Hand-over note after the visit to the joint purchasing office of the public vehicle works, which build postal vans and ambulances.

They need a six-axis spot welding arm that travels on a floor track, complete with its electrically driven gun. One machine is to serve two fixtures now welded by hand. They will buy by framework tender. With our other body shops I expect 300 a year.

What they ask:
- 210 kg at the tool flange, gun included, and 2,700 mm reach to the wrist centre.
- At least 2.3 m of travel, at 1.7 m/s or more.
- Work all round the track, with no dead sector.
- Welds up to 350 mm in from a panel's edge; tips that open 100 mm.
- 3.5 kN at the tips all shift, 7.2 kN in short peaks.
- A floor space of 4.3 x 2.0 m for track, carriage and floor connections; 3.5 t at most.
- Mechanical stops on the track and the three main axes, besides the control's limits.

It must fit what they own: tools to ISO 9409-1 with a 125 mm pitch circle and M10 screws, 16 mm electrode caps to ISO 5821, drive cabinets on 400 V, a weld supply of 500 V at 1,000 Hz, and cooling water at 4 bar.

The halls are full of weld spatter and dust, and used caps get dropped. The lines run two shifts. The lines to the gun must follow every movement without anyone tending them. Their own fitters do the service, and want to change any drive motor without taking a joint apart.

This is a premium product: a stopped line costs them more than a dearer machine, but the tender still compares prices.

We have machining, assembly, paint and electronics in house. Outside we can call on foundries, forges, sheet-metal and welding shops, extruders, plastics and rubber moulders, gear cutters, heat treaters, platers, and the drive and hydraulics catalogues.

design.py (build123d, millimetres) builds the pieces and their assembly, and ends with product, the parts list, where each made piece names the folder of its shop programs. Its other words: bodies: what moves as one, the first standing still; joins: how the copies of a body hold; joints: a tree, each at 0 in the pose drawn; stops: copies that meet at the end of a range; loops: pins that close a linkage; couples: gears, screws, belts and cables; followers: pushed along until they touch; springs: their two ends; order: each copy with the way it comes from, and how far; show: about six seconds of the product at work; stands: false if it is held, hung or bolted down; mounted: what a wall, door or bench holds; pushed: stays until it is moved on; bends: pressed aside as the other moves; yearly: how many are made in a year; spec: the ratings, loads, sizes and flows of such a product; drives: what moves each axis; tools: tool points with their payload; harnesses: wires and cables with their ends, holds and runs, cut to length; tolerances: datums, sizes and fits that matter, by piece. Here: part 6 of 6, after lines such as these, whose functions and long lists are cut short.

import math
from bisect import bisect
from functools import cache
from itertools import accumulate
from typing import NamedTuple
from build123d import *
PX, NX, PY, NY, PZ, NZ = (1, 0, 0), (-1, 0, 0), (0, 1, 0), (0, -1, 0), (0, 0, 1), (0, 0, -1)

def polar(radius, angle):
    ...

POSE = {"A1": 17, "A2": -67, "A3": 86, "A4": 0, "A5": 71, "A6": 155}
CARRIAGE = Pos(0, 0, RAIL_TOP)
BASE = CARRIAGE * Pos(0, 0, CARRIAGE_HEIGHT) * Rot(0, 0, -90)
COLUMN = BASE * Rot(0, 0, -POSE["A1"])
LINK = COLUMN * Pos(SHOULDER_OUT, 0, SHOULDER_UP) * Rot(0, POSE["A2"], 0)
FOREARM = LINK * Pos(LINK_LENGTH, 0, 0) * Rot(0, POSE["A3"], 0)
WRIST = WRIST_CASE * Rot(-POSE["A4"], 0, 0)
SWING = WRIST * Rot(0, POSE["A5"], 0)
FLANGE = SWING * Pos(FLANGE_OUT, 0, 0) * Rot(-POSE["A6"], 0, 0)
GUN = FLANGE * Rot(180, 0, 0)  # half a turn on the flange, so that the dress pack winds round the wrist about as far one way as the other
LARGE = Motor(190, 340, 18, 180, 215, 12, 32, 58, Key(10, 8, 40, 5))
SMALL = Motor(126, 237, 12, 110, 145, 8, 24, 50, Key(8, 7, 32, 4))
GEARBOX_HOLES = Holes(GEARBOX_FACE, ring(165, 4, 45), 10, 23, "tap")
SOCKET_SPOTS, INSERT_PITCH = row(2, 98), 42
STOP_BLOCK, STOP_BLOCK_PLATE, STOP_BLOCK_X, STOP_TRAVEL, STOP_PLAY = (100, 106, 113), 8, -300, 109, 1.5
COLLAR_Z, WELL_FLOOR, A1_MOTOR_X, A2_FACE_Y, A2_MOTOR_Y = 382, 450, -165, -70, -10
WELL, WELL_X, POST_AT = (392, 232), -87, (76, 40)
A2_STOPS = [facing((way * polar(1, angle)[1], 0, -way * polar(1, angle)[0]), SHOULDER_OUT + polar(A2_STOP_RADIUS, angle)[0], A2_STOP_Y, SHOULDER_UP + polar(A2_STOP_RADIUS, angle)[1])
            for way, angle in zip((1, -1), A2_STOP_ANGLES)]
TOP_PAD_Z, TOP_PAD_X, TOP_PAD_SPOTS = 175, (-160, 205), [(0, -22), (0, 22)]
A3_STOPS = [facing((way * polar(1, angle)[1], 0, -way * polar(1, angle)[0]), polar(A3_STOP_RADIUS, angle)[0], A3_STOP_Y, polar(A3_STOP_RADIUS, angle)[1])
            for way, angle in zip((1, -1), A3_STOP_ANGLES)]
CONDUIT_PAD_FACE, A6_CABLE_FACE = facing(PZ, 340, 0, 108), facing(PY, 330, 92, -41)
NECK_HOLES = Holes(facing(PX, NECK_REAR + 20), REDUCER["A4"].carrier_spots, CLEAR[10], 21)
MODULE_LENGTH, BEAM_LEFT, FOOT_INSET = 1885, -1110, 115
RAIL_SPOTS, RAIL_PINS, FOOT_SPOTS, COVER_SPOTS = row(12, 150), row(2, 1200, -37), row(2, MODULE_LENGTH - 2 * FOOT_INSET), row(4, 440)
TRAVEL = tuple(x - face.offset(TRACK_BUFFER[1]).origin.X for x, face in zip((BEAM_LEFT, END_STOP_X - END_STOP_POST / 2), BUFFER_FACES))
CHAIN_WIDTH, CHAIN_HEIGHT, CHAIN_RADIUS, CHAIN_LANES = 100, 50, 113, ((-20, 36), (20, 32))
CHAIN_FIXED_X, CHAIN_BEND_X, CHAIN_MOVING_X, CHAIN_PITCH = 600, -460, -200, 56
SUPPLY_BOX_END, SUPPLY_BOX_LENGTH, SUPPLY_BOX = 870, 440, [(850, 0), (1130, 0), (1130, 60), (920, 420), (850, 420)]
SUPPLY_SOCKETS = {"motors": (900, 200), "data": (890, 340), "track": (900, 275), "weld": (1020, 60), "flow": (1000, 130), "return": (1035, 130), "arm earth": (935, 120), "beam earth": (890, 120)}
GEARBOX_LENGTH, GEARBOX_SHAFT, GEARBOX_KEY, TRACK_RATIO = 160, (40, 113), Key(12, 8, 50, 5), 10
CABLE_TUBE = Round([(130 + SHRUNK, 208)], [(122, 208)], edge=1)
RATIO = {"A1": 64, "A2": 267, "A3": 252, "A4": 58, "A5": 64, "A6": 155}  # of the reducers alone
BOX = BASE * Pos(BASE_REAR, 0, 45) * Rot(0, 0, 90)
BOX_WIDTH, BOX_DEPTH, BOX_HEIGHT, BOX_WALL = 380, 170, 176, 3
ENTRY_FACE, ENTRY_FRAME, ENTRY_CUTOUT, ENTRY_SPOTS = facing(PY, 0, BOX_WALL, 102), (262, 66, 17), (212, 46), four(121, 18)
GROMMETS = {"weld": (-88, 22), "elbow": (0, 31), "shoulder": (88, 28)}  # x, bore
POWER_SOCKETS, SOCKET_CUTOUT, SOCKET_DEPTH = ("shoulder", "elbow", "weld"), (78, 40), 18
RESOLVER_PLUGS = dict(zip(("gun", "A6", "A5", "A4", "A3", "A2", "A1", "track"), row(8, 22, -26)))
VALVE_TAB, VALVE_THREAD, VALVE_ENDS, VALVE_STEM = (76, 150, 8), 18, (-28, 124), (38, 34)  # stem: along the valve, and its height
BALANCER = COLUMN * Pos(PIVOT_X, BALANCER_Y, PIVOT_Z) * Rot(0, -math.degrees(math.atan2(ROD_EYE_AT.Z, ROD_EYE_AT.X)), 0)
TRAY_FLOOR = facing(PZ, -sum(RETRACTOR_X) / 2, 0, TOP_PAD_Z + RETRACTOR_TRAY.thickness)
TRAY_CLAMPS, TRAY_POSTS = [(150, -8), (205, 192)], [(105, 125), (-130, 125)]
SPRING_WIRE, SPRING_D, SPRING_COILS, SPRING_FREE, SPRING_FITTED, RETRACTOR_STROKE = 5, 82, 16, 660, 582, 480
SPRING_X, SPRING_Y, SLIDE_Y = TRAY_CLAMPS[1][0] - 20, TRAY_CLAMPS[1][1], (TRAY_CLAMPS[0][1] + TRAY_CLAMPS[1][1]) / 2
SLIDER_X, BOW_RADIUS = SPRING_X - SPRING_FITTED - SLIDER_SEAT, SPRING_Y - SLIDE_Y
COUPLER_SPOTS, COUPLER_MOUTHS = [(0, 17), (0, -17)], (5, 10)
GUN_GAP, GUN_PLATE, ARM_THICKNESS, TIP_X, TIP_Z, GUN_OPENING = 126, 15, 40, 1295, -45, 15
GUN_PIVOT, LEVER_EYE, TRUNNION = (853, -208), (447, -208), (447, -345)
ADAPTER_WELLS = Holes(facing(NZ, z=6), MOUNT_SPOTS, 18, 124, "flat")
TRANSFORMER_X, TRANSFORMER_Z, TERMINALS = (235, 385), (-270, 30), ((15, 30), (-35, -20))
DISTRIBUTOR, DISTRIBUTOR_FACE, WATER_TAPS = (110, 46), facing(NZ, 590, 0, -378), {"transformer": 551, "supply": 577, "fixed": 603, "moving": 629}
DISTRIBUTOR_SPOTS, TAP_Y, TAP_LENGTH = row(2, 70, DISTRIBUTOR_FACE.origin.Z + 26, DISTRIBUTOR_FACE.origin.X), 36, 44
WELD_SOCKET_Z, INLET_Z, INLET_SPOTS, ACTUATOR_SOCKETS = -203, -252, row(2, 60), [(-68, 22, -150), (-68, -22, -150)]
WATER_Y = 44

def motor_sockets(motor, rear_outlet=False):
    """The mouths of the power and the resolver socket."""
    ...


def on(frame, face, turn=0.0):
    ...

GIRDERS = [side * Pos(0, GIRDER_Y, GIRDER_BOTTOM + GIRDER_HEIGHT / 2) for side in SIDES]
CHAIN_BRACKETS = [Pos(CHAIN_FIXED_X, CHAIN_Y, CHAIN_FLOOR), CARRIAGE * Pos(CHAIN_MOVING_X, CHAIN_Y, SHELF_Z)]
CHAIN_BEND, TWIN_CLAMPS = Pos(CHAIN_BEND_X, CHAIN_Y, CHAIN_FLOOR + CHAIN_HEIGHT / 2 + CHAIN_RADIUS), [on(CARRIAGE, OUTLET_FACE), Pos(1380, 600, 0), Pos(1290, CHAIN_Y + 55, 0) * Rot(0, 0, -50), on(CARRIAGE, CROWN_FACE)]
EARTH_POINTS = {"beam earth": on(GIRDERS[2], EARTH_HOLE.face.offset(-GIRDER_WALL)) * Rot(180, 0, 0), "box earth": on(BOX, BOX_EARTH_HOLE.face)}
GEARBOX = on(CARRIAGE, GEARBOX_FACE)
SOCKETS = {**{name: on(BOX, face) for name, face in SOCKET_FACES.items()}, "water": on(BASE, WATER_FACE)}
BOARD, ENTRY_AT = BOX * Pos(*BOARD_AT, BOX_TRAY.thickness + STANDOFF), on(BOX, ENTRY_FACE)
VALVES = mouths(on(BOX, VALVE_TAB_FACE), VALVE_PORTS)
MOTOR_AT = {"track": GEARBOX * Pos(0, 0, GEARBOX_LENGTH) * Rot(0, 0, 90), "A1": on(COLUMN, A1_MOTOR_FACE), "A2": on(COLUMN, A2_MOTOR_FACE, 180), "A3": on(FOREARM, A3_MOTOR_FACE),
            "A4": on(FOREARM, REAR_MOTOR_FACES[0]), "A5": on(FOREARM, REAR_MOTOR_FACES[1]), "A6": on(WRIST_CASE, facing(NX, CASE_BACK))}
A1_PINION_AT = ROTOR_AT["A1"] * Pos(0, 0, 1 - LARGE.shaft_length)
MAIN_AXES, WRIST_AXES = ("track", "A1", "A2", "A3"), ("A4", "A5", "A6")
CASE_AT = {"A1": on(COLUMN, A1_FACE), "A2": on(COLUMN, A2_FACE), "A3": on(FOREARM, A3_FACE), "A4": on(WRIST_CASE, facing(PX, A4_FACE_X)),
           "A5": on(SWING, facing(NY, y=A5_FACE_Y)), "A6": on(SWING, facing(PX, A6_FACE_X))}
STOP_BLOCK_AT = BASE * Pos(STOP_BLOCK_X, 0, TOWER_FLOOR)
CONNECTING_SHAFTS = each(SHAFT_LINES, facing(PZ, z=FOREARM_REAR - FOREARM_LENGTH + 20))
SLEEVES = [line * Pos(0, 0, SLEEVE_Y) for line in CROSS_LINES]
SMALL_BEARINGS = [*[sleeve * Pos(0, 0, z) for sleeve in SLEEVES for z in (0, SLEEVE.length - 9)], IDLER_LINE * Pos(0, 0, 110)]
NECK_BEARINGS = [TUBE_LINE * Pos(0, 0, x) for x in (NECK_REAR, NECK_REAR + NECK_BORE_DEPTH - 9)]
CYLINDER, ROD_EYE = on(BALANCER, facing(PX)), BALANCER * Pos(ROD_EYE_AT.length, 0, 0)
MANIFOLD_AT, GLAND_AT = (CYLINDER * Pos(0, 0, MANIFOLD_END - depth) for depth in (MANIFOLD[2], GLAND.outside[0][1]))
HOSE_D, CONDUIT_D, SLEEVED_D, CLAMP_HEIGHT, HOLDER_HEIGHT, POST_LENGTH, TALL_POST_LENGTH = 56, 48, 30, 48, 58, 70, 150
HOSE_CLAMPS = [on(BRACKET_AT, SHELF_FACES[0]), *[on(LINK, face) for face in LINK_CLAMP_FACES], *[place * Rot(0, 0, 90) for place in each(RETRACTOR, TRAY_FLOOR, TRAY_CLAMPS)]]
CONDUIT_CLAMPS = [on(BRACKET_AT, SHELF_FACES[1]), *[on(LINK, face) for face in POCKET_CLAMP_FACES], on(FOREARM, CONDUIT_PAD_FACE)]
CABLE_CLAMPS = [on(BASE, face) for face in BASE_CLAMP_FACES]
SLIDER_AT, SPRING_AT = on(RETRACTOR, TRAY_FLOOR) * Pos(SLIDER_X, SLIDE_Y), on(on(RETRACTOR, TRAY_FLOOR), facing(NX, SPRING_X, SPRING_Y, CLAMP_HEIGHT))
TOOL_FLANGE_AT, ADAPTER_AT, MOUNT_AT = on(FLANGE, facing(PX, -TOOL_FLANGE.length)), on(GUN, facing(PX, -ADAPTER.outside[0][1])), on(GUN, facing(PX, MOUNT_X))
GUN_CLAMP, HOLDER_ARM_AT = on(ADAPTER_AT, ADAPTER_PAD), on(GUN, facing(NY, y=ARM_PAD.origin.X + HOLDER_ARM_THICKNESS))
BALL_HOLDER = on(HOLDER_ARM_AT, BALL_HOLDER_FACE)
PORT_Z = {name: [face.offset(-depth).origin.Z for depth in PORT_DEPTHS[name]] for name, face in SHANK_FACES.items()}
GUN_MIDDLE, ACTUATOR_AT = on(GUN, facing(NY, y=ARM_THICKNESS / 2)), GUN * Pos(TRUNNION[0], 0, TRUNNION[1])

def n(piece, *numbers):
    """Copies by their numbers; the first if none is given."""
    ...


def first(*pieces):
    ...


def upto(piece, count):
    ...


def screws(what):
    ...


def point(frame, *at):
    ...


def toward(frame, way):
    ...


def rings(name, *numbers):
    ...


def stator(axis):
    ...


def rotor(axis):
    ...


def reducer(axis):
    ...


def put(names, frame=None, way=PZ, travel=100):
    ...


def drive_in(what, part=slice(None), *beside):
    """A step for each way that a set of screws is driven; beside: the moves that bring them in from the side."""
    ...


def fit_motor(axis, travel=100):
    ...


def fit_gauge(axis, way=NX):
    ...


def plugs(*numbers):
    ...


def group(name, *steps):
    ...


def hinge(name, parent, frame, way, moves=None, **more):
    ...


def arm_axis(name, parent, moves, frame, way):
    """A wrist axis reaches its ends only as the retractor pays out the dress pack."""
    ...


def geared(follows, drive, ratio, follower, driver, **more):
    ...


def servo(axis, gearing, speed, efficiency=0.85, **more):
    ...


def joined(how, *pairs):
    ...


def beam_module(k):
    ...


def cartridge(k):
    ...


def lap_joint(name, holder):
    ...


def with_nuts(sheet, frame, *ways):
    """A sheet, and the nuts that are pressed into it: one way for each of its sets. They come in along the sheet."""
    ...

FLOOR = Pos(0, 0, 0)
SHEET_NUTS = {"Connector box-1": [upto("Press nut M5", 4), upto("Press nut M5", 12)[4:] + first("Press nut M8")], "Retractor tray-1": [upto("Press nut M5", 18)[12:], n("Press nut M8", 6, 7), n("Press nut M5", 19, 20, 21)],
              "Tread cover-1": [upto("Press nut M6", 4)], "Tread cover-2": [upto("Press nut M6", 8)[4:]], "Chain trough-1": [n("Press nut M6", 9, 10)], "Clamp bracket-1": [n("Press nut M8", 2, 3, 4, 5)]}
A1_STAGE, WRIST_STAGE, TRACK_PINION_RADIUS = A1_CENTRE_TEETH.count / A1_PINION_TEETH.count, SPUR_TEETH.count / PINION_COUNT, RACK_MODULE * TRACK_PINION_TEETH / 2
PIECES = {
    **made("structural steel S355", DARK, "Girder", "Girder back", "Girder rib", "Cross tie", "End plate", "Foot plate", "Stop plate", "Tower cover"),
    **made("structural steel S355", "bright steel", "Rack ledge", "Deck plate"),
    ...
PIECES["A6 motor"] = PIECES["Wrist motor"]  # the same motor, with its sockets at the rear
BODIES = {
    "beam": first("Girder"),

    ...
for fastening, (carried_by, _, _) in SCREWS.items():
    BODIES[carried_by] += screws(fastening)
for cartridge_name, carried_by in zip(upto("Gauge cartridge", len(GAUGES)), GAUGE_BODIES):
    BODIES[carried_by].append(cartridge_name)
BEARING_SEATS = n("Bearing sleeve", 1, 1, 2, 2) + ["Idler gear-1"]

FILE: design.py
BEARING_SHAFTS = n("Cross shaft", 1, 1, 2, 2) + ["Idler pin-1"]
JOINS = [
    # MAG welds; those of the cylinder and the connector box run all round, and are tight
    *joined("weld", *[(f"End plate-{2 * k + end}", f"{part}-{2 * k + side}") for k in (0, 1) for end in (1, 2) for side in (1, 2) for part in ("Girder", "Girder back")],
            *[(f"Cross tie-{2 * k + tie}", f"Girder-{2 * k + side}") for k in (0, 1) for tie in (1, 2) for side in (1, 2)], ("Rack ledge-1", "Girder-1"), ("Rack ledge-2", "Girder-3"),
            *zip(n("Rack ledge", 1, 1, 2, 2), upto("End plate", 4)),
            *zip(upto("Girder back", 4), upto("Girder", 4)), *[(rib, f"Girder-{k // 4 + 1}") for k, rib in enumerate(upto("Girder rib", 16))],
            first("Cylinder bottom", "Cylinder barrel"), first("Rear eye", "Cylinder bottom"), first("Manifold", "Cylinder barrel"),
            first("Box rim", "Connector box"), ("Valve tab-1", "Box side-2"), *[(side, part) for side in upto("Box side", 2) for part in first("Connector box", "Box rim")]),
    *joined("press", *zip(upto("Bearing 6002 outer ring", 5), BEARING_SEATS), *zip(upto("Bearing 6002 inner ring", 5), BEARING_SHAFTS),
            *[(part, "Gear case-1") for part in upto("Bearing NJ202 outer ring", 4) + upto("Pinion seal", 2)], first("Tube seal", "A5 tube"),
            *zip(upto("Bearing NJ202 inner ring", 4), n("A4 pinion shaft", 1, 1) + n("A5 pinion shaft", 1, 1)),
            *[(f"Bearing 6906 {side} ring-{k}", seat) for k in (1, 2) for side, seat in (("inner", "A5 tube-1"), ("outer", "Wrist body-1"))],
            first("Bearing 6910 outer ring", "Wrist body"), first("Bearing 6910 inner ring", "Bearing sleeve"), first("Needle bearing", "A5 tube"),
            first("Track pinion", "Gearbox output"), first("A4 gear", "A4 reducer input"), first("A5 gear", "A5 tube"), first("Sleeve coupling", "A6 shaft"),
            *zip(upto("A5 bevel gear", 2), first("A5 tube", "A5 reducer input")), *zip(upto("A6 bevel gear", 4), ["A6 shaft-1", *upto("Cross shaft", 2), "A6 reducer input-1"]),
            *zip(upto("Train gear", 2), upto("Cross shaft", 2)), first("Idler pin", "Swing housing"), first("Cable tube", "Column"),
            first("A1 lip seal", "Base"), first("Input seal", "Column"), ("Input seal-2", "Forearm-1"), first("A6 motor seal", "Gear case"), first("Front seal", "A4 reducer carrier"), first("Rod seal", "Gland"),
            *zip(upto("Beam dowel", 6), n("End plate", 2, 2) + n("Rail", 1, 1, 2, 2)),
            ("Base dowel-1", "Carriage-1"), ("Base diamond pin-1", "Carriage-1"), *[(sleeve, "Stop cam-1") for sleeve in upto("Cam sleeve", 4)], first("Flange dowel", "Tool flange"), first("Clevis pin", "Gun actuator rod"), first("Lever bush", "Gun lever"),
            first("Pivot pin", "Column"), first("Eye bearing inner ring", "Pivot pin"), first("Eye bearing outer ring", "Rear eye"), ("Pivot pin-2", "Link arm-1"), ("Rod end ball-1", "Pivot pin-2"),
            first("Gauge pin", "Tool flange"), first("Short water tube", "Fixed holder"), first("Long water tube", "Electrode holder"),
            *[(pin, "Gun mount-1") for pin in upto("Gun dowel", 6)], *zip(upto("Lap dowel", 4) + upto("Eye bush", 2), n("Fixed arm", 1, 1) + n("Gun lever", 1, 1, 1, 1)),
            first("Electrode cap", "Fixed shank"), ("Electrode cap-2", "Moving shank-1")),
    *joined("press", *[(nut, sheet) for sheet, sets in SHEET_NUTS.items() for nuts in sets for nut in nuts]),
    *joined("snap", first("Circlip 25", "Gun pin"), ("Circlip 40-1", "Pivot pin-2"), *zip(upto("Circlip 15", 2), first("A4 pinion shaft", "A5 pinion shaft")),
            first("Circlip 42", "A4 reducer input"), *zip(upto("Circlip 14", 2), upto("Cross shaft", 2))),
    *joined("clamp", first("Protector ring", "A4 reducer case")),
]

ORDER = [
    put(upto("Foot plate", 8)), put(["Supply box-1", *n("Twin clamp", 2, 3)], FLOOR), put(upto("Floor anchor", 16), FLOOR), put(upto("Anchor washer", 16), FLOOR), put(upto("Nut M20", 24)[8:], FLOOR),
    put(upto("Levelling stud", 8), FLOOR), put(upto("Levelling element", 8), FLOOR, PZ, 150),
    *beam_module(0), put("@module 1", FLOOR), *beam_module(1), put("@module 2", FLOOR, PZ, 450), put(upto("Beam dowel", 2), FLOOR, NX, 40),
    *drive_in("modules"), put(upto("Nut M16", 4), FLOOR, NX, 30),
    *[{"put": n("Nut M20", 2 * k + 1, 2 * k + 2), "path": [[0, 0, 70], toward(place, (0, 100, 0))]} for k, place in enumerate(GIRDERS)],
    *[step for k in (1, 2) for step in (group(f"rail {k}", put(n("Rail", k)), put(n("Beam dowel", 2 * k + 1, 2 * k + 2), FLOOR, NZ, 30)), put(f"@rail {k}", FLOOR))],
    *[step for k, place in enumerate(GIRDERS) for step in drive_in("rails", slice(k * len(RAIL_SPOTS), (k + 1) * len(RAIL_SPOTS)), toward(place, (0, 120, 0)))],
    *[put(rack, FLOOR) for rack in upto("Rack", 4)], *drive_in("racks"),
    group("trough", *with_nuts("Chain trough-1", FLOOR, NZ)), put("@trough", FLOOR, PZ, 400), put("Chain trough-2", FLOOR, PZ, 400), *drive_in("troughs"),
    *[step for k in (1, 2) for step in (group(f"tread {k}", *with_nuts(f"Tread cover-{k}", FLOOR, PY)), {"put": [f"@tread {k}"], "path": [[0, 10, 0], [0, 0, 400]]})], *drive_in("tread covers"), *drive_in("beam earth"),
    put(first("Chain bracket", "Chain lower run"), FLOOR, PZ, 400), *drive_in("fixed chain end"),
    put(n("Roller block", 1, 4), FLOOR, NX, 1650), put(n("Roller block", 2, 3), FLOOR, NX, 800),
    group("carriage", put("Carriage-1"), put("Chain driver-1", FLOOR, NZ), *drive_in("chain driver"), put(first("Track gauge cartridge", "Rack oiler"), FLOOR, PZ, 120),
          put(["Chain bracket-2", "Chain upper run-1"], FLOOR, NX, 700), *drive_in("moving chain end"), put("Twin clamp-1", FLOOR), put("Twin clamp-4", FLOOR, NZ), *drive_in("twin clamp"), put(first("Base dowel", "Base diamond pin"), FLOOR),
          put("Track buffer-2", FLOOR, PX, 30), put("Deck plate-1", FLOOR)),
    put("@carriage", FLOOR, PZ, 200), *drive_in("roller blocks"),
    group("track drive", put(first("Gearbox", "Gearbox output", "Gearbox input")), put("Track pinion-1", FLOOR, NZ),
          *[{"put": n("Gearbox washer", k), "path": [[0, 0, 10], [0, spot[1], 0]]} for k, spot in enumerate(GEARBOX_HOLES.spots, 1)]),
    put("@track drive", FLOOR, PZ, 130), put("Set screw M12x25-1", FLOOR, PY, 40),
    *drive_in("gearbox", slice(None), [0, 0, GEARBOX_LENGTH]), *fit_motor("track"), *drive_in("track motor"),
    put("Track buffer-1", FLOOR, NX, 30), put("Rack cover-1", FLOOR, NX, MODULE_LENGTH + 20), put("Rack cover-2", FLOOR), *drive_in("rack covers", slice(None), [0, 0, 80]),
    put("Stop plate-1", FLOOR, NX), *drive_in("stop plate"), put("End stop-1", FLOOR), *drive_in("end stop"),
    group("base", put("Base-1"), put("A1 lip seal-1", BASE), put(upto("Cable clamp", 3), BASE, NZ, 220), *drive_in("base clamps"),
          put("Stop block-1", BASE, PZ, 150), put("Tower cover-1", BASE), *drive_in("tower cover")),
    group("stop cam", put("Stop cam-1"), put(upto("Cam sleeve", 4), COLUMN, PZ, 30)),
    group("A1 drive", put([*stator("A1"), rotor("A1")]), put("A1 pinion-1", COLUMN, NZ), put("Set screw M8x8-1", A1_PINION_AT, PX, 20)),
    group("column", put("Column-1"), put("Cable tube-1", COLUMN, NZ), put(first("Tall tie post", "Breather plug"), COLUMN, PZ, 400), *plugs(11), put("@A1 drive", COLUMN, PZ, 380), *drive_in("A1 motor"),
          put(reducer("A1"), COLUMN, NZ, 200), *drive_in("A1 case"), put("@stop cam", COLUMN, NZ), *drive_in("stop cam"), put("@base", BASE, NZ, 150), *drive_in("A1 carrier")),
    put("@column", BASE), *drive_in("base"), *fit_gauge("A1"),
    group("connector box", put("Connector box-1"), put("Box side-1", BOX, NX), put("Box side-2", BOX, PX), put("Box rim-1", BOX), put("Valve tab-1", BOX, PX),
          *[{"put": [nut], "path": [toward(BOX, (0, -30, 0)), [0, 0, BOX_HEIGHT]]} for nuts in SHEET_NUTS["Connector box-1"] for nut in nuts],
          {"put": ["Entry frame-1"], "path": [toward(BOX, (0, 40, 0)), [0, 0, BOX_HEIGHT]]}, *drive_in("entry frame", slice(None), toward(BOX, (0, 20, 0)), [0, 0, BOX_HEIGHT])),
    put("@connector box", BASE, NX), *drive_in("connector box"), *drive_in("box earth"),
    put(upto("Standoff", 6), BOX, PZ, 250), put("Resolver board-1", BOX, PZ, 250), *drive_in("board", slice(None), [0, 0, BOX_HEIGHT]),
    put([*upto("Power socket", 3), "Signal sockets-1"], BOX, PY), *drive_in("sockets"), put(upto("Water valve", 2), BOX, PY, 50),
    group("clamp bracket", *with_nuts("Clamp bracket-1", COLUMN, NZ), put(["Hose clamp-1", "Conduit clamp-1"], COLUMN), *drive_in("column clamps")), put("@clamp bracket", COLUMN, NY), *drive_in("clamp bracket"),
    *[put(n("Axis buffer", k + 1), on(COLUMN, face), PZ, 25) for k, face in enumerate(A2_STOPS)],
    put(reducer("A2"), COLUMN, NY, 200), *drive_in("A2 case"), put("Input seal-1", COLUMN, PY, 320), *fit_motor("A2", 360), *drive_in("A2 motor"),
    group("link arm", put("Link arm-1"), *fit_gauge("A2"), *fit_gauge("A3")), put("@link arm", LINK, NY), *drive_in("A2 carrier"),
    group("piston", put("Piston rod-1"), put("Piston O-ring-1", CYLINDER, NZ, 30), put("Piston-1", CYLINDER, NZ, 40), {"put": ["Guide band-1"], "in_place": "wound"}, put("Piston seal-1", CYLINDER, NZ, 30)),
    group("gland", put("Gland-1"), put("Rod seal-1", CYLINDER, NZ, 20), put("O-ring-1", CYLINDER, NZ, 20)),
    group("counterbalance", put("Cylinder barrel-1"), put("Cylinder bottom-1", CYLINDER, NZ), put("Rear eye-1", CYLINDER, NZ), put("Manifold-1", CYLINDER), put(rings("Eye bearing"), BALANCER, NY),
          put("@piston", CYLINDER, PZ, 320), put("@gland", CYLINDER, PZ, 300), *drive_in("gland"), put(first("Rod end", "Rod end ball"), CYLINDER, PZ, 40),
          put(upto("Accumulator", 2), CYLINDER, NZ, 20), put("Test coupling-2", BALANCER, PZ, 20), *plugs(8), put(first("Test coupling", "Pressure gauge"), BALANCER, NY, 20), put("Vent filter-1", BALANCER, NZ, 20)),
    {"put": ["@counterbalance"], "path": [toward(BALANCER, (0, 0, 20)), toward(BALANCER, (-60, 0, 200)), toward(BALANCER, (0, -250, 0))]}, put(upto("Pivot pin", 2), COLUMN, NY, 130),
    {"put": ["Circlip 40-1"], "path": [toward(BALANCER, (0, 7, 0)), toward(BALANCER, (-120, 0, 0))]},
    group("forearm", put("Forearm-1"), *[put(n("Axis buffer", k + 3), on(FOREARM, face), PZ, 25) for k, face in enumerate(A3_STOPS)], put(reducer("A3"), FOREARM, NY, 300), *drive_in("A3 case"),
          put("Input seal-2", FOREARM, PY), *fit_motor("A3"), *drive_in("A3 motor"), put("Conduit clamp-4", FOREARM, NY), *drive_in("forearm clamp")),
    put("@forearm", FOREARM, PY), *drive_in("A3 carrier"), put(n("Hose clamp", 2, 3) + n("Conduit clamp", 2, 3), LINK, NY, 260), *drive_in("link clamps"),
    group("tube", put("A5 tube-1"), put(rings("Bearing 6906", 1), WRIST, NX, 130), put(rings("Bearing 6906", 2), WRIST, PX), put("Distance sleeve-1", WRIST, PX), put("Needle bearing-1", WRIST, PX, 30), put("Tube seal-1", WRIST, NX, 20)),
    group("A4 reducer", put(reducer("A4")), put("Front seal-1", WRIST, PX, 20), put("A4 gear-1", WRIST, NX, 50), put("Circlip 42-1", WRIST, NX, 20)),
    group("A5 reducer", put(reducer("A5")), put("A5 bevel gear-2", WRIST, NY, 50)),
    group("A6 reducer", put(reducer("A6")), put("A6 bevel gear-4", SWING, NX, 30)),
    group("idler", put("Idler gear-1"), put(rings("Bearing 6002", 5), SWING, NY, 20)), cartridge(1), cartridge(2),
    group("gear case", put("Gear case-1"), put(rings("Bearing NJ202", 1, 3), WRIST, NX, 30), put(rings("Bearing NJ202", 2, 4), WRIST, PX),
          put(first("A4 pinion shaft", "A5 pinion shaft"), WRIST, PX, 170), put(upto("Circlip 15", 2), WRIST, NX, 50), put(upto("Pinion seal", 2), WRIST, NX, 50),
          put("Key 5-1", WRIST, PZ, 30), put("Key 5-2", WRIST, NZ, 30), *plugs(1, 2)),
    group("wrist", put("Wrist body-1"), put("@tube", WRIST, NX, 220), {"put": ["A5 bevel gear-1"], "path": [toward(WRIST, (38, 0, 0)), toward(WRIST, (0, 110, 0))]},
          put(rings("Bearing 6910"), WRIST, NY, 30), put("@A4 reducer", WRIST, NX, 130),
          *[step for k, spot in enumerate(NECK_HOLES.spots) for step in drive_in("A4 carrier", slice(k, k + 1), toward(WRIST, (0, *spot)))], put("A5 gear-1", WRIST, NX, 30),
          {"put": ["Thrust bearing-1"], "path": [toward(WRIST, (20, 0, 0)), toward(WRIST, (0, 100, 0))]},
          put("A6 shaft-1", WRIST, NX, 360), {"put": ["A6 bevel gear-1"], "path": [toward(WRIST, (24, 0, 0)), toward(WRIST, (0, 100, 0))]},
          put("Thrust bearing-2", WRIST, NX, 40), put("Wave washer-1", WRIST, NX, 40), put("Sleeve coupling-1", WRIST, NX, 40), put("@gear case", WRIST, NX, 130),
          put("A6 motor seal-1", WRIST, NX, 40), *fit_motor("A6"), *drive_in("A6 motor")),
    put("@wrist", FOREARM, PX, 300), *drive_in("wrist", slice(8), toward(WRIST, (0, 0, 200))), *drive_in("wrist", slice(8, 16), toward(WRIST, (0, 0, -200))),
    {"put": ["Protector ring-1"], "in_place": "opened"}, put("Coupler holder-1", FOREARM, PY, 20), *drive_in("coupler holder"),
    put("Swing housing-1", SWING, PX, 260), put("@A5 reducer", SWING, PY),
    *[step for half, way in ((slice(2), -1), (slice(2, 12), 1)) for step in drive_in("A5 carrier", half, toward(SWING, (0, 0, 140 * way)), toward(SWING, (0, -200, 0)))],
    put(n("Set screw M12x25", 2, 3), SWING, NY, 60), put("Lobe cover-1", SWING, PY), *drive_in("lobe cover"),
    put("@cartridge 1", SWING, NY, 120), put("@cartridge 2", SWING, NY, 120), *drive_in("sleeves"), put("Idler pin-1", SWING, NY), put(upto("Train gear", 2), SWING, NY), put(upto("Circlip 14", 2), SWING, NY, 20), put("@idler", SWING, NY),
    put("Side cover-1", SWING, NY), *drive_in("side cover"), put("@A6 reducer", SWING, PX), *drive_in("A6 case"), put("Tool flange-1", GUN, PX), *drive_in("tool flange"), put("Flange dowel-1", GUN, PX),
    put("Gauge pin-1", FLANGE, PZ, 30), *plugs(3, 4, 5, 6, 7, 9, 10), *fit_gauge("A4"), *fit_gauge("A5"),
    *[step for k, axis in enumerate(("A4", "A5"), 1) for step in (group(f"{axis} drive", put([*stator(axis), rotor(axis)]), put(n("Connecting shaft", k), FOREARM, PX, 40),
                                                                       put(n("Set screw M8x8", k + 1), CONNECTING_SHAFTS[k - 1], NX, 20)), put(f"@{axis} drive", FOREARM, NX, 980))],
    *drive_in("rear motors"),
    group("retractor", *with_nuts("Retractor tray-1", FOREARM, NZ, PZ, NZ), put(first("Slide rail", "Hose slider"), FOREARM), *drive_in("slide rail"), put("Retractor spring-1", FOREARM),
          put(["Hose clamp-4", "Hose guide-1"], FOREARM, PX, 140), put(screws("tray clamps"), FOREARM, PZ, 150), put(upto("Nut M8", 4), FOREARM, NZ, 20), put(upto("Tie post", 2), FOREARM, NZ, 30)),
    put("@retractor", FOREARM, PZ, 130), *drive_in("tray"),
    put("Gun adapter-1", GUN, PX), *drive_in("adapter"), put("Hose clamp-5", GUN), *drive_in("gun clamp"),
    put("Holder arm-1", GUN, PY), *drive_in("holder arm"), put("Hose holder-1", GUN, PY), put(screws("hose holder"), BALL_HOLDER, PZ, 170),
    group("mount", put("Gun mount-1"), *[put(n("Gun dowel", 2 * k + 1, 2 * k + 2), GUN, side, 30) for k, side in enumerate((NX, PY, NY))]),
    group("fixed arm", put("Fixed arm-1"), *lap_joint("fixed", "Fixed holder-1"), put("Short water tube-1", GUN, NZ), put("Fixed shank-1", GUN, NZ), put("Electrode cap-1", GUN, NZ), put("Water elbow-1", GUN, PY), put("Water elbow-2", GUN, NY)),
    group("moving arm", put("Gun lever-1"), put("Lever bush-1", GUN, PY), put("Eye bush-1", GUN, PY), put("Eye bush-2", GUN, NY), *lap_joint("moving", "Electrode holder-1"),
          put("Long water tube-1", GUN, PZ, 180), put("Moving shank-1", GUN), put("Electrode cap-2", GUN),
          put("Water elbow-3", GUN, PY), put("Water elbow-4", GUN, NY), put(first("Gun actuator", "Gun actuator rod"), GUN, NZ), put("Clevis pin-1", GUN, PY)),
    group("transformer", put("Transformer-1"), put(first("Shunt", "Shunt foot"), GUN, NZ, 20), *drive_in("shunt head")),
    group("gun", put("Gun side plate-2"), put("@mount", GUN, PY), put("@transformer", GUN, PY), put([*upto("Frame post", 2), "Water distributor-1", *upto("Insulating bush", 4), "Pivot spacer-1"], GUN, PY), put("@moving arm", GUN, PY, 160), *drive_in("shunt foot"),
          put("@fixed arm", GUN, PY, 160), put([*n("Insulating bush", 5, 6, 7, 8), "Pivot spacer-2"], GUN, PY), put("Bus bar-1", GUN), *drive_in("bus bar"), put("Gun side plate-1", GUN, PY),
          *drive_in("left plate"), *drive_in("right plate"), *drive_in("fixed arm"), put(upto("Nut M12", 4), GUN, NY, 30), put("Gun pin-1", GUN, PY, 180), put("Circlip 25-1", GUN, NY, 20)),
    put("@gun", GUN, PX),
    *[step for half, way in ((slice(4), -1), (slice(4, 8), 1)) for step in drive_in("gun mount", half, toward(ADAPTER_AT, (0, 0, -ADAPTER_WELLS.depth)), toward(ADAPTER_AT, (0, 150 * way, 0)))], *fit_gauge("A6", PZ),
    put("Water bulkhead-1", SOCKETS["water"], PZ, 45), *drive_in("water bulkhead"),  # its hoses are drawn out through the wall and pushed on first
    group("retractor lid", put("Retractor lid-1"), put(upto("Rail spacer", 2), FOREARM), put("Top rail-1", FOREARM), *drive_in("top rail")),
    put("@retractor lid", FOREARM, PZ, 130), *drive_in("tray lid"), put("Box gasket-1", BOX, PZ, 30), put("Connector box lid-1", BOX, PZ, 30), *drive_in("box lid"),
]


# Wiring. The cabinet and the weld controller stand apart, and feed the floor box.
#   Drives, 600 V link: one servo amplifier an axis. Track and A1 to A3 take 18 A rated, 53 at peak (4 x 4 mm2); A4 to A6 and the gun 7.3 A, 20 at peak (4 x 1.5 mm2).
#   Brakes, 24 V, 1 A each: the amplifier's brake output, on the pair in each motor cable. The cell's two-channel stop cuts link and brakes.
#   Resolvers, ratio 0.5: 7 V from the resolver board, on pairs whose screen is grounded there. The board takes 24 V, 0.5 A, and RS-485 by the data cable.
#   Weld, 500 V at 1,000 Hz, 55 A without end: two 25 mm2 cores and earth to the transformer. Water, 4 bar: flow and return, 12 mm.
#   Earth: 16 mm2 from the floor box to a screw of its own on the beam, and another on the arm. Fuses and breakers are in the cabinets.
#   The retractor pays out up to 960 of the dress pack as the wrist winds it up.

def lead(axis, start, end, first_pin=1, last_first_pin=1):
    """A motor cable: three phases, earth and the brake's pair."""
    size, pair, amps = ("4x4+2x1", 1, 18) if axis in MAIN_AXES else ("4x1.5+2x0.75", 0.75, 7.3)
    cores = [("U", "brown", amps), ("V", "black", amps), ("W", "grey", amps), ("PE", "green-yellow", 0), ("BRAKE+", f"red {pair} mm2", 1), ("BRAKE-", f"white {pair} mm2", 1)]
    return {"kind": f"{size} screened robot cable", "from": start, "to": end,
            "cores": [[name if name == "PE" else f"{axis} {name}", str(first_pin + k), str(last_first_pin + k), colour, load] for k, (name, colour, load) in enumerate(cores)]}


def resolver_lead(axis, start, end):
    k = list(RESOLVER_PLUGS).index(axis) + 1
    cores = zip(("EXC_P", "EXC_N", f"COS{k}", "VMID", f"SIN{k}", "VMID", "GND"), ("white", "brown", "green", "yellow", "grey", "pink", "screen"))
    return {"kind": "3x2x0.25 screened robot cable", "from": start, "to": end, "cores": [[net, str(pin), str(pin), colour, 0.05] for pin, (net, colour) in enumerate(cores, 1)]}


def data_lead(start, end):
    cores = (("+24V", "red", 0.5), ("GND", "blue", 0.5), ("BUS_A", "green", 0.05), ("BUS_B", "yellow", 0.05))
    return {"kind": "2x2x0.34 screened robot cable", "from": start, "to": end, "cores": [[net, str(pin), str(pin), colour, amps] for pin, (net, colour, amps) in enumerate(cores, 1)]}


def weld_leads(start, end):
    cores = (("WELD U", "black", 55), ("WELD V", "red", 55), ("PE", "green-yellow", 0))
    return [[net, f"{start}.{pin}", f"{end}.{pin}", f"25 mm2 {colour} flex 600 V", amps] for pin, (net, colour, amps) in enumerate(cores, 1)]


def hose(start, end, colour, d=12):
    return {"kind": f"{colour} PU hose", "d": d, "from": start, "to": end}


def outlet(copy, by, frame, at, out, **more):
    return {"on": copy, "by": by, "at": point(frame, *at), "out": toward(frame, out), **more}


def hood(copy, frame, at, out, across, amps=40):
    return outlet(copy, "heavy-duty", frame, at, out, row=toward(frame, across), amps=amps, keyed="coding pins")


def box_end(name, side, place=0):
    """A socket of the connector box, from outside (1) or inside (-1)."""
    frame, at, out = SOCKETS[name], (place * INSERT_PITCH / 2, 0, side * SOCKET_DEPTH), (0, 0, side)
    if place:
        return outlet("Signal sockets-1", "M23 12", frame, at, out, keyed="coded insert") if name == "signals" else outlet("Water bulkhead-1", "fitting", frame, at, out)
    return hood(f"Power socket-{POWER_SOCKETS.index(name) + 1}", frame, at, out, PX, 100 if name == "weld" else 40)


def valve_end(k, end):
    return outlet(f"Water valve-{k}", "fitting", VALVES[k - 1], (0, 0, VALVE_ENDS[end]), (NZ, PZ)[end])


def tap_end(tap, side):
    return outlet("Water distributor-1", "fitting", GUN, (WATER_TAPS[tap], side * TAP_Y, DISTRIBUTOR_FACE.origin.Z - TAP_LENGTH), NZ)


def electrode_ends(arm, side):
    elbow = 2 * list(PORT_Z).index(arm) + 1 + (side < 0)
    return {"tap": tap_end(arm, side), "tip": outlet(f"Water elbow-{elbow}", "fitting", GUN, (TIP_X - 22, side * WATER_Y, PORT_Z[arm][side < 0]), NX)}


def beside_gun(side, *points):
    return way(GUN, *[(x, side * WATER_Y, z) for x, z in points])


def supply_end(name, by=None):
    at = (SUPPLY_BOX_END + SOCKET_DEPTH, *SUPPLY_SOCKETS[name])
    return outlet("Supply box-1", by, FLOOR, at, PX) if by else hood("Supply box-1", FLOOR, at, PX, PY, 100 if name == "weld" else 40)


def earth_end(what, out):
    return {"on": screws(what)[0], "by": "ring M8", "at": point(EARTH_POINTS[what]), "out": out, "row": toward(EARTH_POINTS[what], PZ)}


def motor_ends(axis):
    if axis == "gun":
        copy, frame, sockets, out = "Gun actuator-1", ACTUATOR_AT, ACTUATOR_SOCKETS, NX
    else:
        copy, frame, sockets, out = stator(axis)[0], MOTOR_AT[axis], motor_sockets(LARGE if axis in MAIN_AXES else SMALL, axis == "A6"), PZ if axis == "A6" else NZ
    return {f"{axis} {what}": outlet(copy, by, frame, at, out, keyed="axis label") for what, by, at in zip(("power", "resolver"), ("M23 8", "M23 12"), sockets)}


def board_end(axis):
    return {"board": "Resolver board-1", "ref": f"J{list(RESOLVER_PLUGS).index(axis) + 1}", "keyed": "axis label"}


def held(copy, frame, at=(0, 0, CLAMP_HEIGHT), along=PY):
    return {"by": copy, "at": point(frame, *at), "along": toward(frame, along)}


def tied(copy, frame, at, along):
    return {"tie": copy, "at": point(frame, *at), "along": toward(frame, along)}


def way(frame, *points):
    return [point(frame, *at) for at in points]


def axes_in(name, after, socket, axes, holds, runs, ends, first_pin=1, **more):
    """A harness from the inside of the connector box to some motors."""
    ends = {"box": box_end(socket, -1), **{f"{axis} board": board_end(axis) for axis in axes}, **{k: end for axis in axes for k, end in motor_ends(axis).items()}, **ends}
    lane = list(GROMMETS).index(socket)
    holds = {"entry": held("Entry frame-1", ENTRY_AT, (GROMMETS[socket][0], 0, ENTRY_FRAME[2] / 2), PZ), "base": held(f"Cable clamp-{lane + 1}", CABLE_CLAMPS[lane]), **holds}
    cables = [cable for k, axis in enumerate(axes) for cable in (lead(axis, "box", f"{axis} power", first_pin + 6 * k), resolver_lead(axis, f"{axis} board", f"{axis} resolver"))]
    return {"name": name, "after": after, "ends": ends, "holds": holds, "runs": runs, **more, "cables": cables + more.get("cables", [])}


def chain_holds(lane):
    y, _ = CHAIN_LANES[lane]
    return {**{name: held(f"Chain bracket-{k + 1}", CHAIN_BRACKETS[k], (20, y, CHAIN_HEIGHT / 2), NX) for k, name in enumerate(("fixed", "moving"))},
            **{name: held(f"Twin clamp-{k + 1}", TWIN_CLAMPS[k], (-y, 0, 34)) for k, name in enumerate(("outlet", "floor", "under", "spine"))}}


def bundled(*via, cover="ties"):
    return {"via": list(via), "cover": cover}


def twist_loop(down, up):
    """A bundle in a greased sleeve hangs from its clamp in the base through the carriage's deck, and rises along A1. The three fill a fifth of the tube,
    and each spreads A1's 185 degrees over about 1.5 m: 125 degrees a metre at most."""
    return way(BASE, (*down, 0), (*down, -120), ((down[0] + up[0]) / 2, (down[1] + up[1]) / 2, -240), (*up, -120), (*up, WELL_FLOOR - CABLE_TUBE.length), (*up, WELL_FLOOR - 30))


def a6_coupler(what, outside):
    """The A6 motor lies inside the forearm; its tails end in couplers at the opening in the side."""
    by, spot = ("M23 8", COUPLER_SPOTS[0]) if what == "power" else ("M23 12", COUPLER_SPOTS[1])
    return outlet("Coupler holder-1", by, FOREARM, A6_CABLE_FACE.offset(COUPLER_MOUTHS[outside]).from_local_coords(spot), PY if outside else NY, keyed="axis label")


BOX_TO_ENTRY, ENTRY_TO_CLAMP = 81, 122
BOARD_TO_ENTRY = {"A1": 120, "A2": 130, "A3": 115, "A4": 115, "A5": 120, "A6": 130, "gun": 115}
WATER_SIDES = (("flow", 1, "green"), ("return", -1, "red"))
IN_CHAIN = {"via": ["fixed", round(CHAIN_FIXED_X + CHAIN_MOVING_X + 40 - 2 * CHAIN_BEND_X + math.pi * CHAIN_RADIUS), "moving"], "chain": True}
HARNESSES = [
    {"name": "Track drives", "after": "@gun",
     "ends": {"motors": supply_end("motors"), "track": supply_end("track", "M23 8"), "data": supply_end("data", "M23 12"), "shoulder": box_end("shoulder", 1), "elbow": box_end("elbow", 1),
              "box data": box_end("signals", 1, 1), "box resolver": box_end("signals", 1, -1), **motor_ends("track")},
     "holds": chain_holds(0),
     "runs": [bundled("motors", 640, [1240, 850, 110], "floor"), ["track", 680, [1250, 860, 140], "floor"], ["data", 715, [1260, 865, 170], "floor"],
              bundled("floor", 555, [1390, 290, 34], "under", 705, [1100, 23, 70], [900, 28, 98], "fixed"), IN_CHAIN,
              bundled("moving", 600, *way(CARRIAGE, (-20, 28, -65), (60, 32, 40), (95, 90, 180)), "spine", 320, "outlet"),
              bundled("outlet", 1150, [170, 830, 530], [230, 1010, 700], [120, 860, 915], "shoulder"), bundled("outlet", 975, [130, 850, 590], [90, 960, 790], [20, 830, 925], "elbow"),
              ["outlet", 700, [170, 760, 660], [185, 830, 880], "box data"], ["outlet", 635, [130, 750, 660], [150, 800, 850], "box resolver"],
              ["outlet", 1140, [-50, 730, 604], [-400, 610, 630], [-580, 400, 690], "track power"], ["outlet", 1070, [-50, 715, 604], [-380, 590, 640], [-530, 390, 700], "track resolver"]],
     "cables": [*[lead(axis, "motors", "shoulder" if k < 2 else "elbow", 6 * k + 1, 6 * (k if k < 2 else k - 2) + 1) for k, axis in enumerate(POSE)],
                lead("track", "track", "track power"), resolver_lead("track", "box resolver", "track resolver"), data_lead("data", "box data")]},
    {"name": "Track welding", "after": "Water bulkhead-1",
     "ends": {"weld": supply_end("weld"), "flow": supply_end("flow", "fitting"), "return": supply_end("return", "fitting"),
              "box": box_end("weld", 1), "box flow": valve_end(1, 1), "box return": valve_end(2, 1),
              "arm earth": supply_end("arm earth", "ferrule"), "beam earth": supply_end("beam earth", "ferrule"), "arm": earth_end("box earth", NZ), "beam": earth_end("beam earth", PX)},
     "holds": chain_holds(1),
     "runs": [bundled("weld", 630, [1195, 875, 65], "floor"), ["flow", 700, [1210, 890, 100], "floor"], ["return", 730, [1225, 915, 100], "floor"],
              bundled("floor", 520, [1350, 300, 34], "under", 680, [1100, 65, 70], [900, 68, 98], "fixed"), IN_CHAIN,
              bundled("moving", 560, *way(CARRIAGE, (-50, 68, -55), (20, 66, 50), (55, 105, 185)), "spine", 320, "outlet", 760, [0, 800, 650], [-80, 860, 840], "box"),
              ["outlet", 1250, [140, 740, 510], [300, 900, 470], [310, 1010, 690], [250, 860, 930], "box flow"], ["outlet", 1000, [130, 730, 540], [270, 850, 510], [280, 930, 690], [245, 810, 860], "box return"],
              ["arm earth", 660, [1200, 870, 85], "floor"], ["beam earth", 630, [1200, 835, 85], "floor"], ["floor", 395, [1345, 400, 110], "beam"], ["outlet", 535, [-20, 690, 660], [-140, 630, 770], "arm"]],
     "wires": weld_leads("weld", "box") + [["PE", f"{what} earth.1", f"{what}.1", "16 mm2 green-yellow flex"] for what in ("arm", "beam")],
     "cables": [lead("gun", "weld", "box", 4, 4), hose("flow", "box flow", "blue"), hose("return", "box return", "red")]},
    *[{"name": f"Valve {name}", "after": "Water bulkhead-1", "ends": {"valve": valve_end(k, 0), "base": box_end("water", 1, place)},
       "runs": [["valve", length, "base"]], "cables": [hose("valve", "base", colour)]} for k, name, place, colour, length in ((1, "flow", 1, "blue", 220), (2, "return", -1, "red", 205))],
    {"name": "Box data", "after": "@gun", "ends": {"socket": box_end("signals", -1, 1), "board": {"board": "Resolver board-1", "ref": "J9"}},
     "runs": [["socket", 295, *way(BOX, (150, 45, 135), (122, 70, 152), (118, 122, 110), (88, 125, 55)), "board"]], "cables": [data_lead("socket", "board")]},
    {"name": "Box resolver", "after": "@gun", "ends": {"socket": box_end("signals", -1, -1), "board": board_end("track")},
     "runs": [["socket", 165, *way(BOX, (135, 45, 75)), "board"]], "cables": [resolver_lead("track", "board", "socket")]},
    axes_in("Shoulder", "Signal sockets-1", "shoulder", ("A1", "A2"),
            {"post": tied("Tall tie post-1", COLUMN, (POST_AT[0] - 22, POST_AT[1], WELL_FLOOR + 130), PZ)},
            [["box", BOX_TO_ENTRY, "entry", ENTRY_TO_CLAMP, "base"], *[[f"{axis} board", BOARD_TO_ENTRY[axis], "entry"] for axis in ("A1", "A2")],
             bundled("base", 1480, *twist_loop((-135, 190), (0, 38)), "post", cover="sleeve"),
             ["post", 605, *way(COLUMN, (20, 100, 650), (-70, 160, 530), (-175, 125, 560)), "A1 power"], ["post", 520, *way(COLUMN, (25, 90, 635), (-50, 150, 550), (-130, 125, 580)), "A1 resolver"],
             ["post", 335, *way(COLUMN, (100, 50, 650), (205, 85, 651)), "A2 power"], ["post", 365, *way(COLUMN, (95, 50, 680), (205, 90, 699)), "A2 resolver"]],
            {name: {**end, "after": "@link arm"} for name, end in motor_ends("A2").items()}),

    axes_in("Elbow", "@retractor", "elbow", ("A3", *WRIST_AXES),
            {**{name: held(f"Conduit clamp-{k + 1}", CONDUIT_CLAMPS[k]) for k, name in enumerate(("column", "shoulder", "elbow", "forearm"))},
             **{name: tied(f"Tie post-{k + 1}", FOREARM, (TRAY_POSTS[k][0], TRAY_POSTS[k][1] + 20, TOP_PAD_Z - 50), NX) for k, name in enumerate(("front", "rear"))}},
            [bundled("box", BOX_TO_ENTRY, "entry", ENTRY_TO_CLAMP, "base"),
             *[[f"{axis} board", BOARD_TO_ENTRY[axis], "entry"] for axis in ("A3", *WRIST_AXES)],
             bundled("base", 1600, *twist_loop((-180, 0), (33, -8)), *way(COLUMN, (75, -80, 535)), "column", cover="sleeve"),
             bundled("column", 810, *way(COLUMN, (115, -430, 480), (200, -530, 390)), *way(LINK, (-230, -420, 0), (-100, -285, 0)), "shoulder",
                     1185, *way(LINK, (200, -320, 0), (545, -370, 0), (900, -325, 0)), "elbow",
                     980, *way(LINK, (1260, -330, 0), (1310, -470, -90)), *way(FOREARM, (310, -400, 120)), "forearm", cover="conduit 36"),
             bundled("forearm", 325, *way(FOREARM, (280, 125, 142)), "front", 240, "rear"),
             *[["forearm", 575, *way(FOREARM, (335, 230, 140), (330, 320, 50)), f"A6 {what}"] for what in ("power", "resolver")],
             ["forearm", 470, *way(FOREARM, (290, 125, 120), (185, 150, 0)), "A3 power"], ["forearm", 430, *way(FOREARM, (285, 120, 125), (175, 160, 45)), "A3 resolver"],
             ["rear", 230, *way(FOREARM, (-195, 125, 85)), "A4 power"], ["rear", 200, *way(FOREARM, (-200, 125, 105)), "A4 resolver"],
             ["rear", 370, *way(FOREARM, (-205, 125, 0)), "A5 power"], ["rear", 315, *way(FOREARM, (-205, 125, 20)), "A5 resolver"]],
            {f"A6 {what}": a6_coupler(what, True) for what in ("power", "resolver")}),
    *[{"name": f"A6 {what} tail", "after": "A6 motor-1", "ends": {"motor": motor_ends("A6")[f"A6 {what}"], "coupler": a6_coupler(what, False)},
       "runs": [["motor", length, "coupler"]], "cables": [cable("A6", "coupler", "motor")]} for what, cable, length in (("power", lead, 150), ("resolver", resolver_lead, 150))],
    axes_in("Dress pack", "@gun", "weld", ("gun",),
            {**{name: held(f"Hose clamp-{k + 1}", HOSE_CLAMPS[k]) for k, name in enumerate(("column", "link low", "link high", "retractor"))},
             "wrist": held("Hose holder-1", BALL_HOLDER, (0, 0, HOLDER_HEIGHT)), "flange": held("Hose clamp-5", GUN_CLAMP)},
            [bundled("box", BOX_TO_ENTRY, "entry", ENTRY_TO_CLAMP, "base"), ["gun board", BOARD_TO_ENTRY["gun"], "entry"],
             ["box flow", 340, *way(BASE, (-365, 60, 102), (-385, -35, 118)), "base"], ["box return", 350, *way(BASE, (-365, 60, 80), (-385, -45, 104)), "base"],
             bundled("base", 1660, *twist_loop((-130, -190), (-24, -16)), *way(COLUMN, (0, -90, 538)), "column", cover="sleeve"),
             bundled("column", 1095, *way(COLUMN, (40, -450, 500), (210, -570, 570)), *way(LINK, (130, -545, 0)), "link low", 425, "link high",
                     1515, *way(LINK, (1100, -510, 0)), *way(FOREARM, (260, -500, 150), (450, -280, 210), (380, -45, 230)), "retractor",
                     2680, *way(SLIDER_AT, *[(*polar(BOW_RADIUS, angle), CLAMP_HEIGHT) for angle in range(270, 89, -45)]),
                     *way(FOREARM, *[(x, SPRING_Y, TRAY_FLOOR.origin.Z + CLAMP_HEIGHT) for x in (-200, 100, 205)], (285, SPRING_Y, 215), (560, SPRING_Y, 70), (900, 215, -40)), "wrist",
                     565, *way(GUN, (-10, 195, 10), (85, 130, 125)), "flange", cover="conduit 42"),
             bundled("flange", 525, *way(GUN, (105, -110, 100), (100, -135, -20), (100, -75, -140), (120, -15, -195)), "transformer", cover="braid"),
             *[bundled("flange", length, *way(GUN, (120, -150, 120), (210, -150, -80), (330, -125, -330), (470, y - 60, -500), (560, y, -510)), end, cover="braid") for end, y, length in (("flow", -20, 1160), ("return", -50, 1130))],
             *[["flange", length, *way(GUN, (125, -140, 120), (200, -135, -100), (232, -115, -330), (235, y - 55, -450), (275, y - 5, -490)), f"gun {what}"] for what, y, length in (("power", 22, 925), ("resolver", -22, 900))]],
            {"box flow": box_end("water", -1, 1), "box return": box_end("water", -1, -1),
             "transformer": {**hood("Transformer-1", GUN, (TRANSFORMER_X[0] - SOCKET_DEPTH, 0, WELD_SOCKET_Z), NX, PY, 100), "fitted_in_place": True},
             "flow": tap_end("supply", 1), "return": tap_end("supply", -1)},
            4, wires=weld_leads("box", "transformer"), cables=[hose("box flow", "flow", "green"), hose("box return", "return", "red")]),
    *[{"name": f"Transformer {name}", "after": "@gun",
       "ends": {"tap": tap_end("transformer", side), "inlet": outlet("Transformer-1", "fitting", GUN, (TRANSFORMER_X[0] - SOCKET_DEPTH, side * INLET_SPOTS[1][0], INLET_Z), NX)},
       "runs": [["tap", 620, *way(GUN, (520, side * 70, -485), (420, side * 72, -470), (260, side * 40, -420), (170, side * 32, -340)), "inlet"]], "cables": [hose("tap", "inlet", colour)]} for name, side, colour in WATER_SIDES],
    *[{"name": f"Fixed electrode {name}", "after": "@gun", "ends": electrode_ends("fixed", side), "holds": {"arm": tied("Fixed arm-1", GUN, (1000, side * (ARM_THICKNESS / 2 + 5), 5), PX)},
       "runs": [["tap", 850, *beside_gun(side, (625, -500), (695, -500), (725, -400), (745, -220), (830, -70)), "arm", 305, "tip"]], "cables": [hose("tap", "tip", colour, 8)]} for name, side, colour in WATER_SIDES],
    *[{"name": f"Moving electrode {name}", "after": "@gun", "ends": electrode_ends("moving", side),
       "runs": [["tap", 820, *beside_gun(side, (665, -475), (725, -430), (760, -340), (900, -290), (1120, -262)), "tip"]], "cables": [hose("tap", "tip", colour, 8)]} for name, side, colour in WATER_SIDES],
]
product = {
    "name": "Spot welding arm on a linear track",
    "yearly": 300,
    "pieces": PIECES,
    "bodies": BODIES,
    "joins": JOINS,
    "joints": [
        {"name": "track", "type": "slide", "on": "beam", "moves": "carriage", "at": point(CARRIAGE), "axis": PX, "range": TRAVEL},
        arm_axis("A1", "carriage", "column", CASE_AT["A1"], PZ), arm_axis("A2", "column", "link arm", LINK, PY), arm_axis("A3", "link arm", "forearm", FOREARM, PY),
        arm_axis("A4", "forearm", "wrist", WRIST, NX), arm_axis("A5", "wrist", "swing", SWING, PY), arm_axis("A6", "swing", "gun", GUN, NX),
        hinge("gun", "gun", GUN_MIDDLE * Pos(*GUN_PIVOT), NZ, "lever", range=[0, GUN_OPENING]),
        hinge("gun actuator", "gun", GUN_MIDDLE * Pos(*TRUNNION), NZ),
        {"name": "gun rod", "type": "slide", "on": "gun actuator", "moves": "gun rod", "at": point(GUN, TRUNNION[0], 0, TRUNNION[1]), "axis": toward(GUN, PZ)},
        hinge("balance cylinder", "column", BALANCER, PY),
        {"name": "balance rod", "type": "slide", "on": "balance cylinder", "moves": "balance rod", "at": point(GLAND_AT), "axis": toward(BALANCER, PX)},
        {"name": "retractor", "type": "slide", "on": "forearm", "moves": "retractor", "at": point(SLIDER_AT), "axis": toward(FOREARM, PX), "range": [0, RETRACTOR_STROKE]},
        hinge("track pinion", "carriage", GEARBOX, PZ), hinge("track rotor", "carriage", MOTOR_AT["track"], PZ),
        {"name": "A1 stop", "type": "slide", "on": "carriage", "moves": "A1 stop", "at": point(STOP_BLOCK_AT, 0, 0, STOP_BLOCK[2] / 2), "axis": toward(BASE, PY), "range": [-STOP_TRAVEL, STOP_TRAVEL]},
        hinge("A1 centre gear", "column", CASE_AT["A1"], PZ), hinge("A1 rotor", "column", MOTOR_AT["A1"], NZ), hinge("A2 rotor", "column", MOTOR_AT["A2"], PZ),
        *[hinge(f"{axis} rotor", "forearm", MOTOR_AT[axis], PZ) for axis in ("A3", "A4", "A5")], hinge("A6 rotor", "wrist", MOTOR_AT["A6"], PZ),
        hinge("A4 input", "forearm", CASE_AT["A4"], NZ), hinge("A5 tube", "wrist", NECK_BEARINGS[1], NZ), hinge("A5 input", "wrist", CASE_AT["A5"], NZ),
        hinge("rear cross shaft", "swing", SLEEVES[0], PZ), hinge("idler", "swing", SMALL_BEARINGS[-1], PZ), hinge("front cross shaft", "swing", SLEEVES[1], PZ), hinge("A6 input", "swing", CASE_AT["A6"], PZ),
    ],
    "loops": [{"between": ["balance rod", "link arm"], "at": point(ROD_EYE), "axis": toward(LINK, PY)},
              {"between": ["gun rod", "lever"], "at": point(GUN, LEVER_EYE[0], 0, LEVER_EYE[1]), "axis": toward(GUN, PY)}],
    # The stops of A1, A2 and A3 lie just beyond the ranges, which the controller keeps; A4, A5 and A6 have the controller's limits only
    "stops": [*[{"joint": "track", "at": end, "between": [buffer, stop]} for end, buffer, stop in zip(TRAVEL, upto("Track buffer", 2), first("Stop plate", "End stop"))], {"joint": "gun", "at": 0, "between": upto("Electrode cap", 2)},
              *[{"joint": "retractor", "at": end, "between": first("Hose slider", "Slide rail")} for end in (0, RETRACTOR_STROKE)],
              *[{"joint": "A1 stop", "at": end, "between": first("Stop block", "Base")} for end in (-STOP_TRAVEL, STOP_TRAVEL)]],
    "springs": [{"copy": "Retractor spring-1", "from": ["forearm", point(SPRING_AT)], "to": ["retractor", point(SPRING_AT, 0, 0, SPRING_FITTED)]}],
    "followers": [{"joint": "A1 stop", "between": first("Stop block", "Stop cam"), "pushed": True}],
    "couples": [
        # The pinion runs on all four racks in turn
        geared("track pinion", "track", -math.degrees(1 / TRACK_PINION_RADIUS), "Track pinion-1", "Rack-1"),
        geared("track rotor", "track pinion", TRACK_RATIO, "Gearbox input-1", "Gearbox output-1", unit=True),
        *[geared(shaft, axis, RATIO[axis], f"{axis} reducer input-1", f"{axis} reducer {'case' if axis in ('A1', 'A3', 'A5') else 'carrier'}-1", unit=True)
          for axis, shaft in zip(RATIO, ("A1 centre gear", "A2 rotor", "A3 rotor", "A4 input", "A5 input", "A6 input"))],
        geared("A1 rotor", "A1 centre gear", -A1_STAGE, "A1 pinion-1", "A1 reducer input-1"),
        geared("A4 rotor", "A4 input", -WRIST_STAGE, "A4 pinion shaft-1", "A4 gear-1"),
        # The A5 rotor also turns with A4, and the A6 rotor with A4 and A5; the controller adds these shares, which are left out here
        geared("A5 tube", "A5 input", -1, "A5 bevel gear-1", "A5 bevel gear-2"), geared("A5 rotor", "A5 tube", -WRIST_STAGE, "A5 pinion shaft-1", "A5 gear-1"),
        geared("front cross shaft", "A6 input", -1, "A6 bevel gear-3", "A6 bevel gear-4"), geared("idler", "front cross shaft", -1, "Idler gear-1", "Train gear-2"),
        geared("rear cross shaft", "idler", -1, "Train gear-1", "Idler gear-1"), geared("A6 rotor", "rear cross shaft", -1, "A6 bevel gear-1", "A6 bevel gear-2"),
    ],
    # With 210 kg, 240 beyond the flange, at full reach, A3 holds 4,380 N m, and A2 holds 4,390 beside the counterbalance.
    # The gun's tips press with 4 kN without end, and 7.2 kN at peak
    "drives": [
        servo("track", TRACK_RATIO * 1000 / TRACK_PINION_RADIUS, 1890, 0.92), servo("A1", RATIO["A1"] * A1_STAGE, 105, 0.8), servo("A2", RATIO["A2"], 107), servo("A3", RATIO["A3"], 114, 0.82),
        servo("A4", RATIO["A4"] * WRIST_STAGE, 136, 0.8), servo("A5", RATIO["A5"] * WRIST_STAGE, 129, 0.78, **{"with": "A4"}), servo("A6", RATIO["A6"], 206, 0.75, **{"with": "A5"}),
        {"joint": "gun", "by": first("Gun actuator", "Gun actuator rod"), "rated": 1800, "peak": 3200, "speed": 35, "brake": True},
    ],
    "tools": [{"on": "Tool flange-1", "at": point(GUN), "payload_kg": 210}],  # the gun is part of this load
    "bends": [["Shunt-1", part] for part in first("Gun lever", "Shunt foot")],
    "harnesses": HARNESSES,
    # Dowelled pairs are reamed together
    "tolerances": {"together": [["Gun side plate", "Gun mount"], ["Fixed arm", "Fixed holder"], ["Gun lever", "Electrode holder"]]},
    "order": ORDER,
    "show": [
        {"move": {"gun": GUN_OPENING}, "seconds": 0.4},
        {"move": {"track": 1500, "A1": -50, "A2": -22, "A3": 8, "A4": 35, "A5": -25, "A6": 70, "retractor": 150}, "seconds": 1.6},
        {"move": {"track": 1900, "A1": -30, "A2": 8, "A3": -12, "A4": 0, "A5": 4, "A6": 38, "retractor": 50}, "seconds": 1},
        {"move": {"gun": 0}, "seconds": 0.4}, {"move": {"gun": GUN_OPENING}, "seconds": 0.5},
        {"move": {"track": 1600}, "seconds": 0.5}, {"move": {"gun": 0}, "seconds": 0.4}, {"move": {"gun": GUN_OPENING}, "seconds": 0.5},
        {"move": {"track": 0, "retractor": 0, **dict.fromkeys(POSE, 0)}, "seconds": 1.5}, {"move": {"gun": 0}, "seconds": 0.4},
    ],
    "stands": False,
    # The floor screws of the box and of the two clamps are left out
    "mounted": [*upto("Foot plate", 8), *upto("Floor anchor", 16), "Supply box-1", *n("Twin clamp", 2, 3)],
    "spec": {"grams": round(1000 * (1111 + 508 + 130) + 235 * 2 * MODULE_LENGTH), "volts": 400, "mates": [["Tool flange-1", "PCD 125"]],
             "loads": [{"on": "Electrode cap-1", "newtons": 7200, "way": toward(GUN, PZ), "at": point(GUN, TIP_X, 0, TIP_Z)}, {"in": "Cylinder barrel-1", "bar": 211}],
             "flows": [{"of": "water", "bar": 4, "in": point(GUN, TIP_X - 18, WATER_Y, flow), "out": point(GUN, TIP_X - 18, -WATER_Y, back)} for flow, back in PORT_Z.values()]},
}
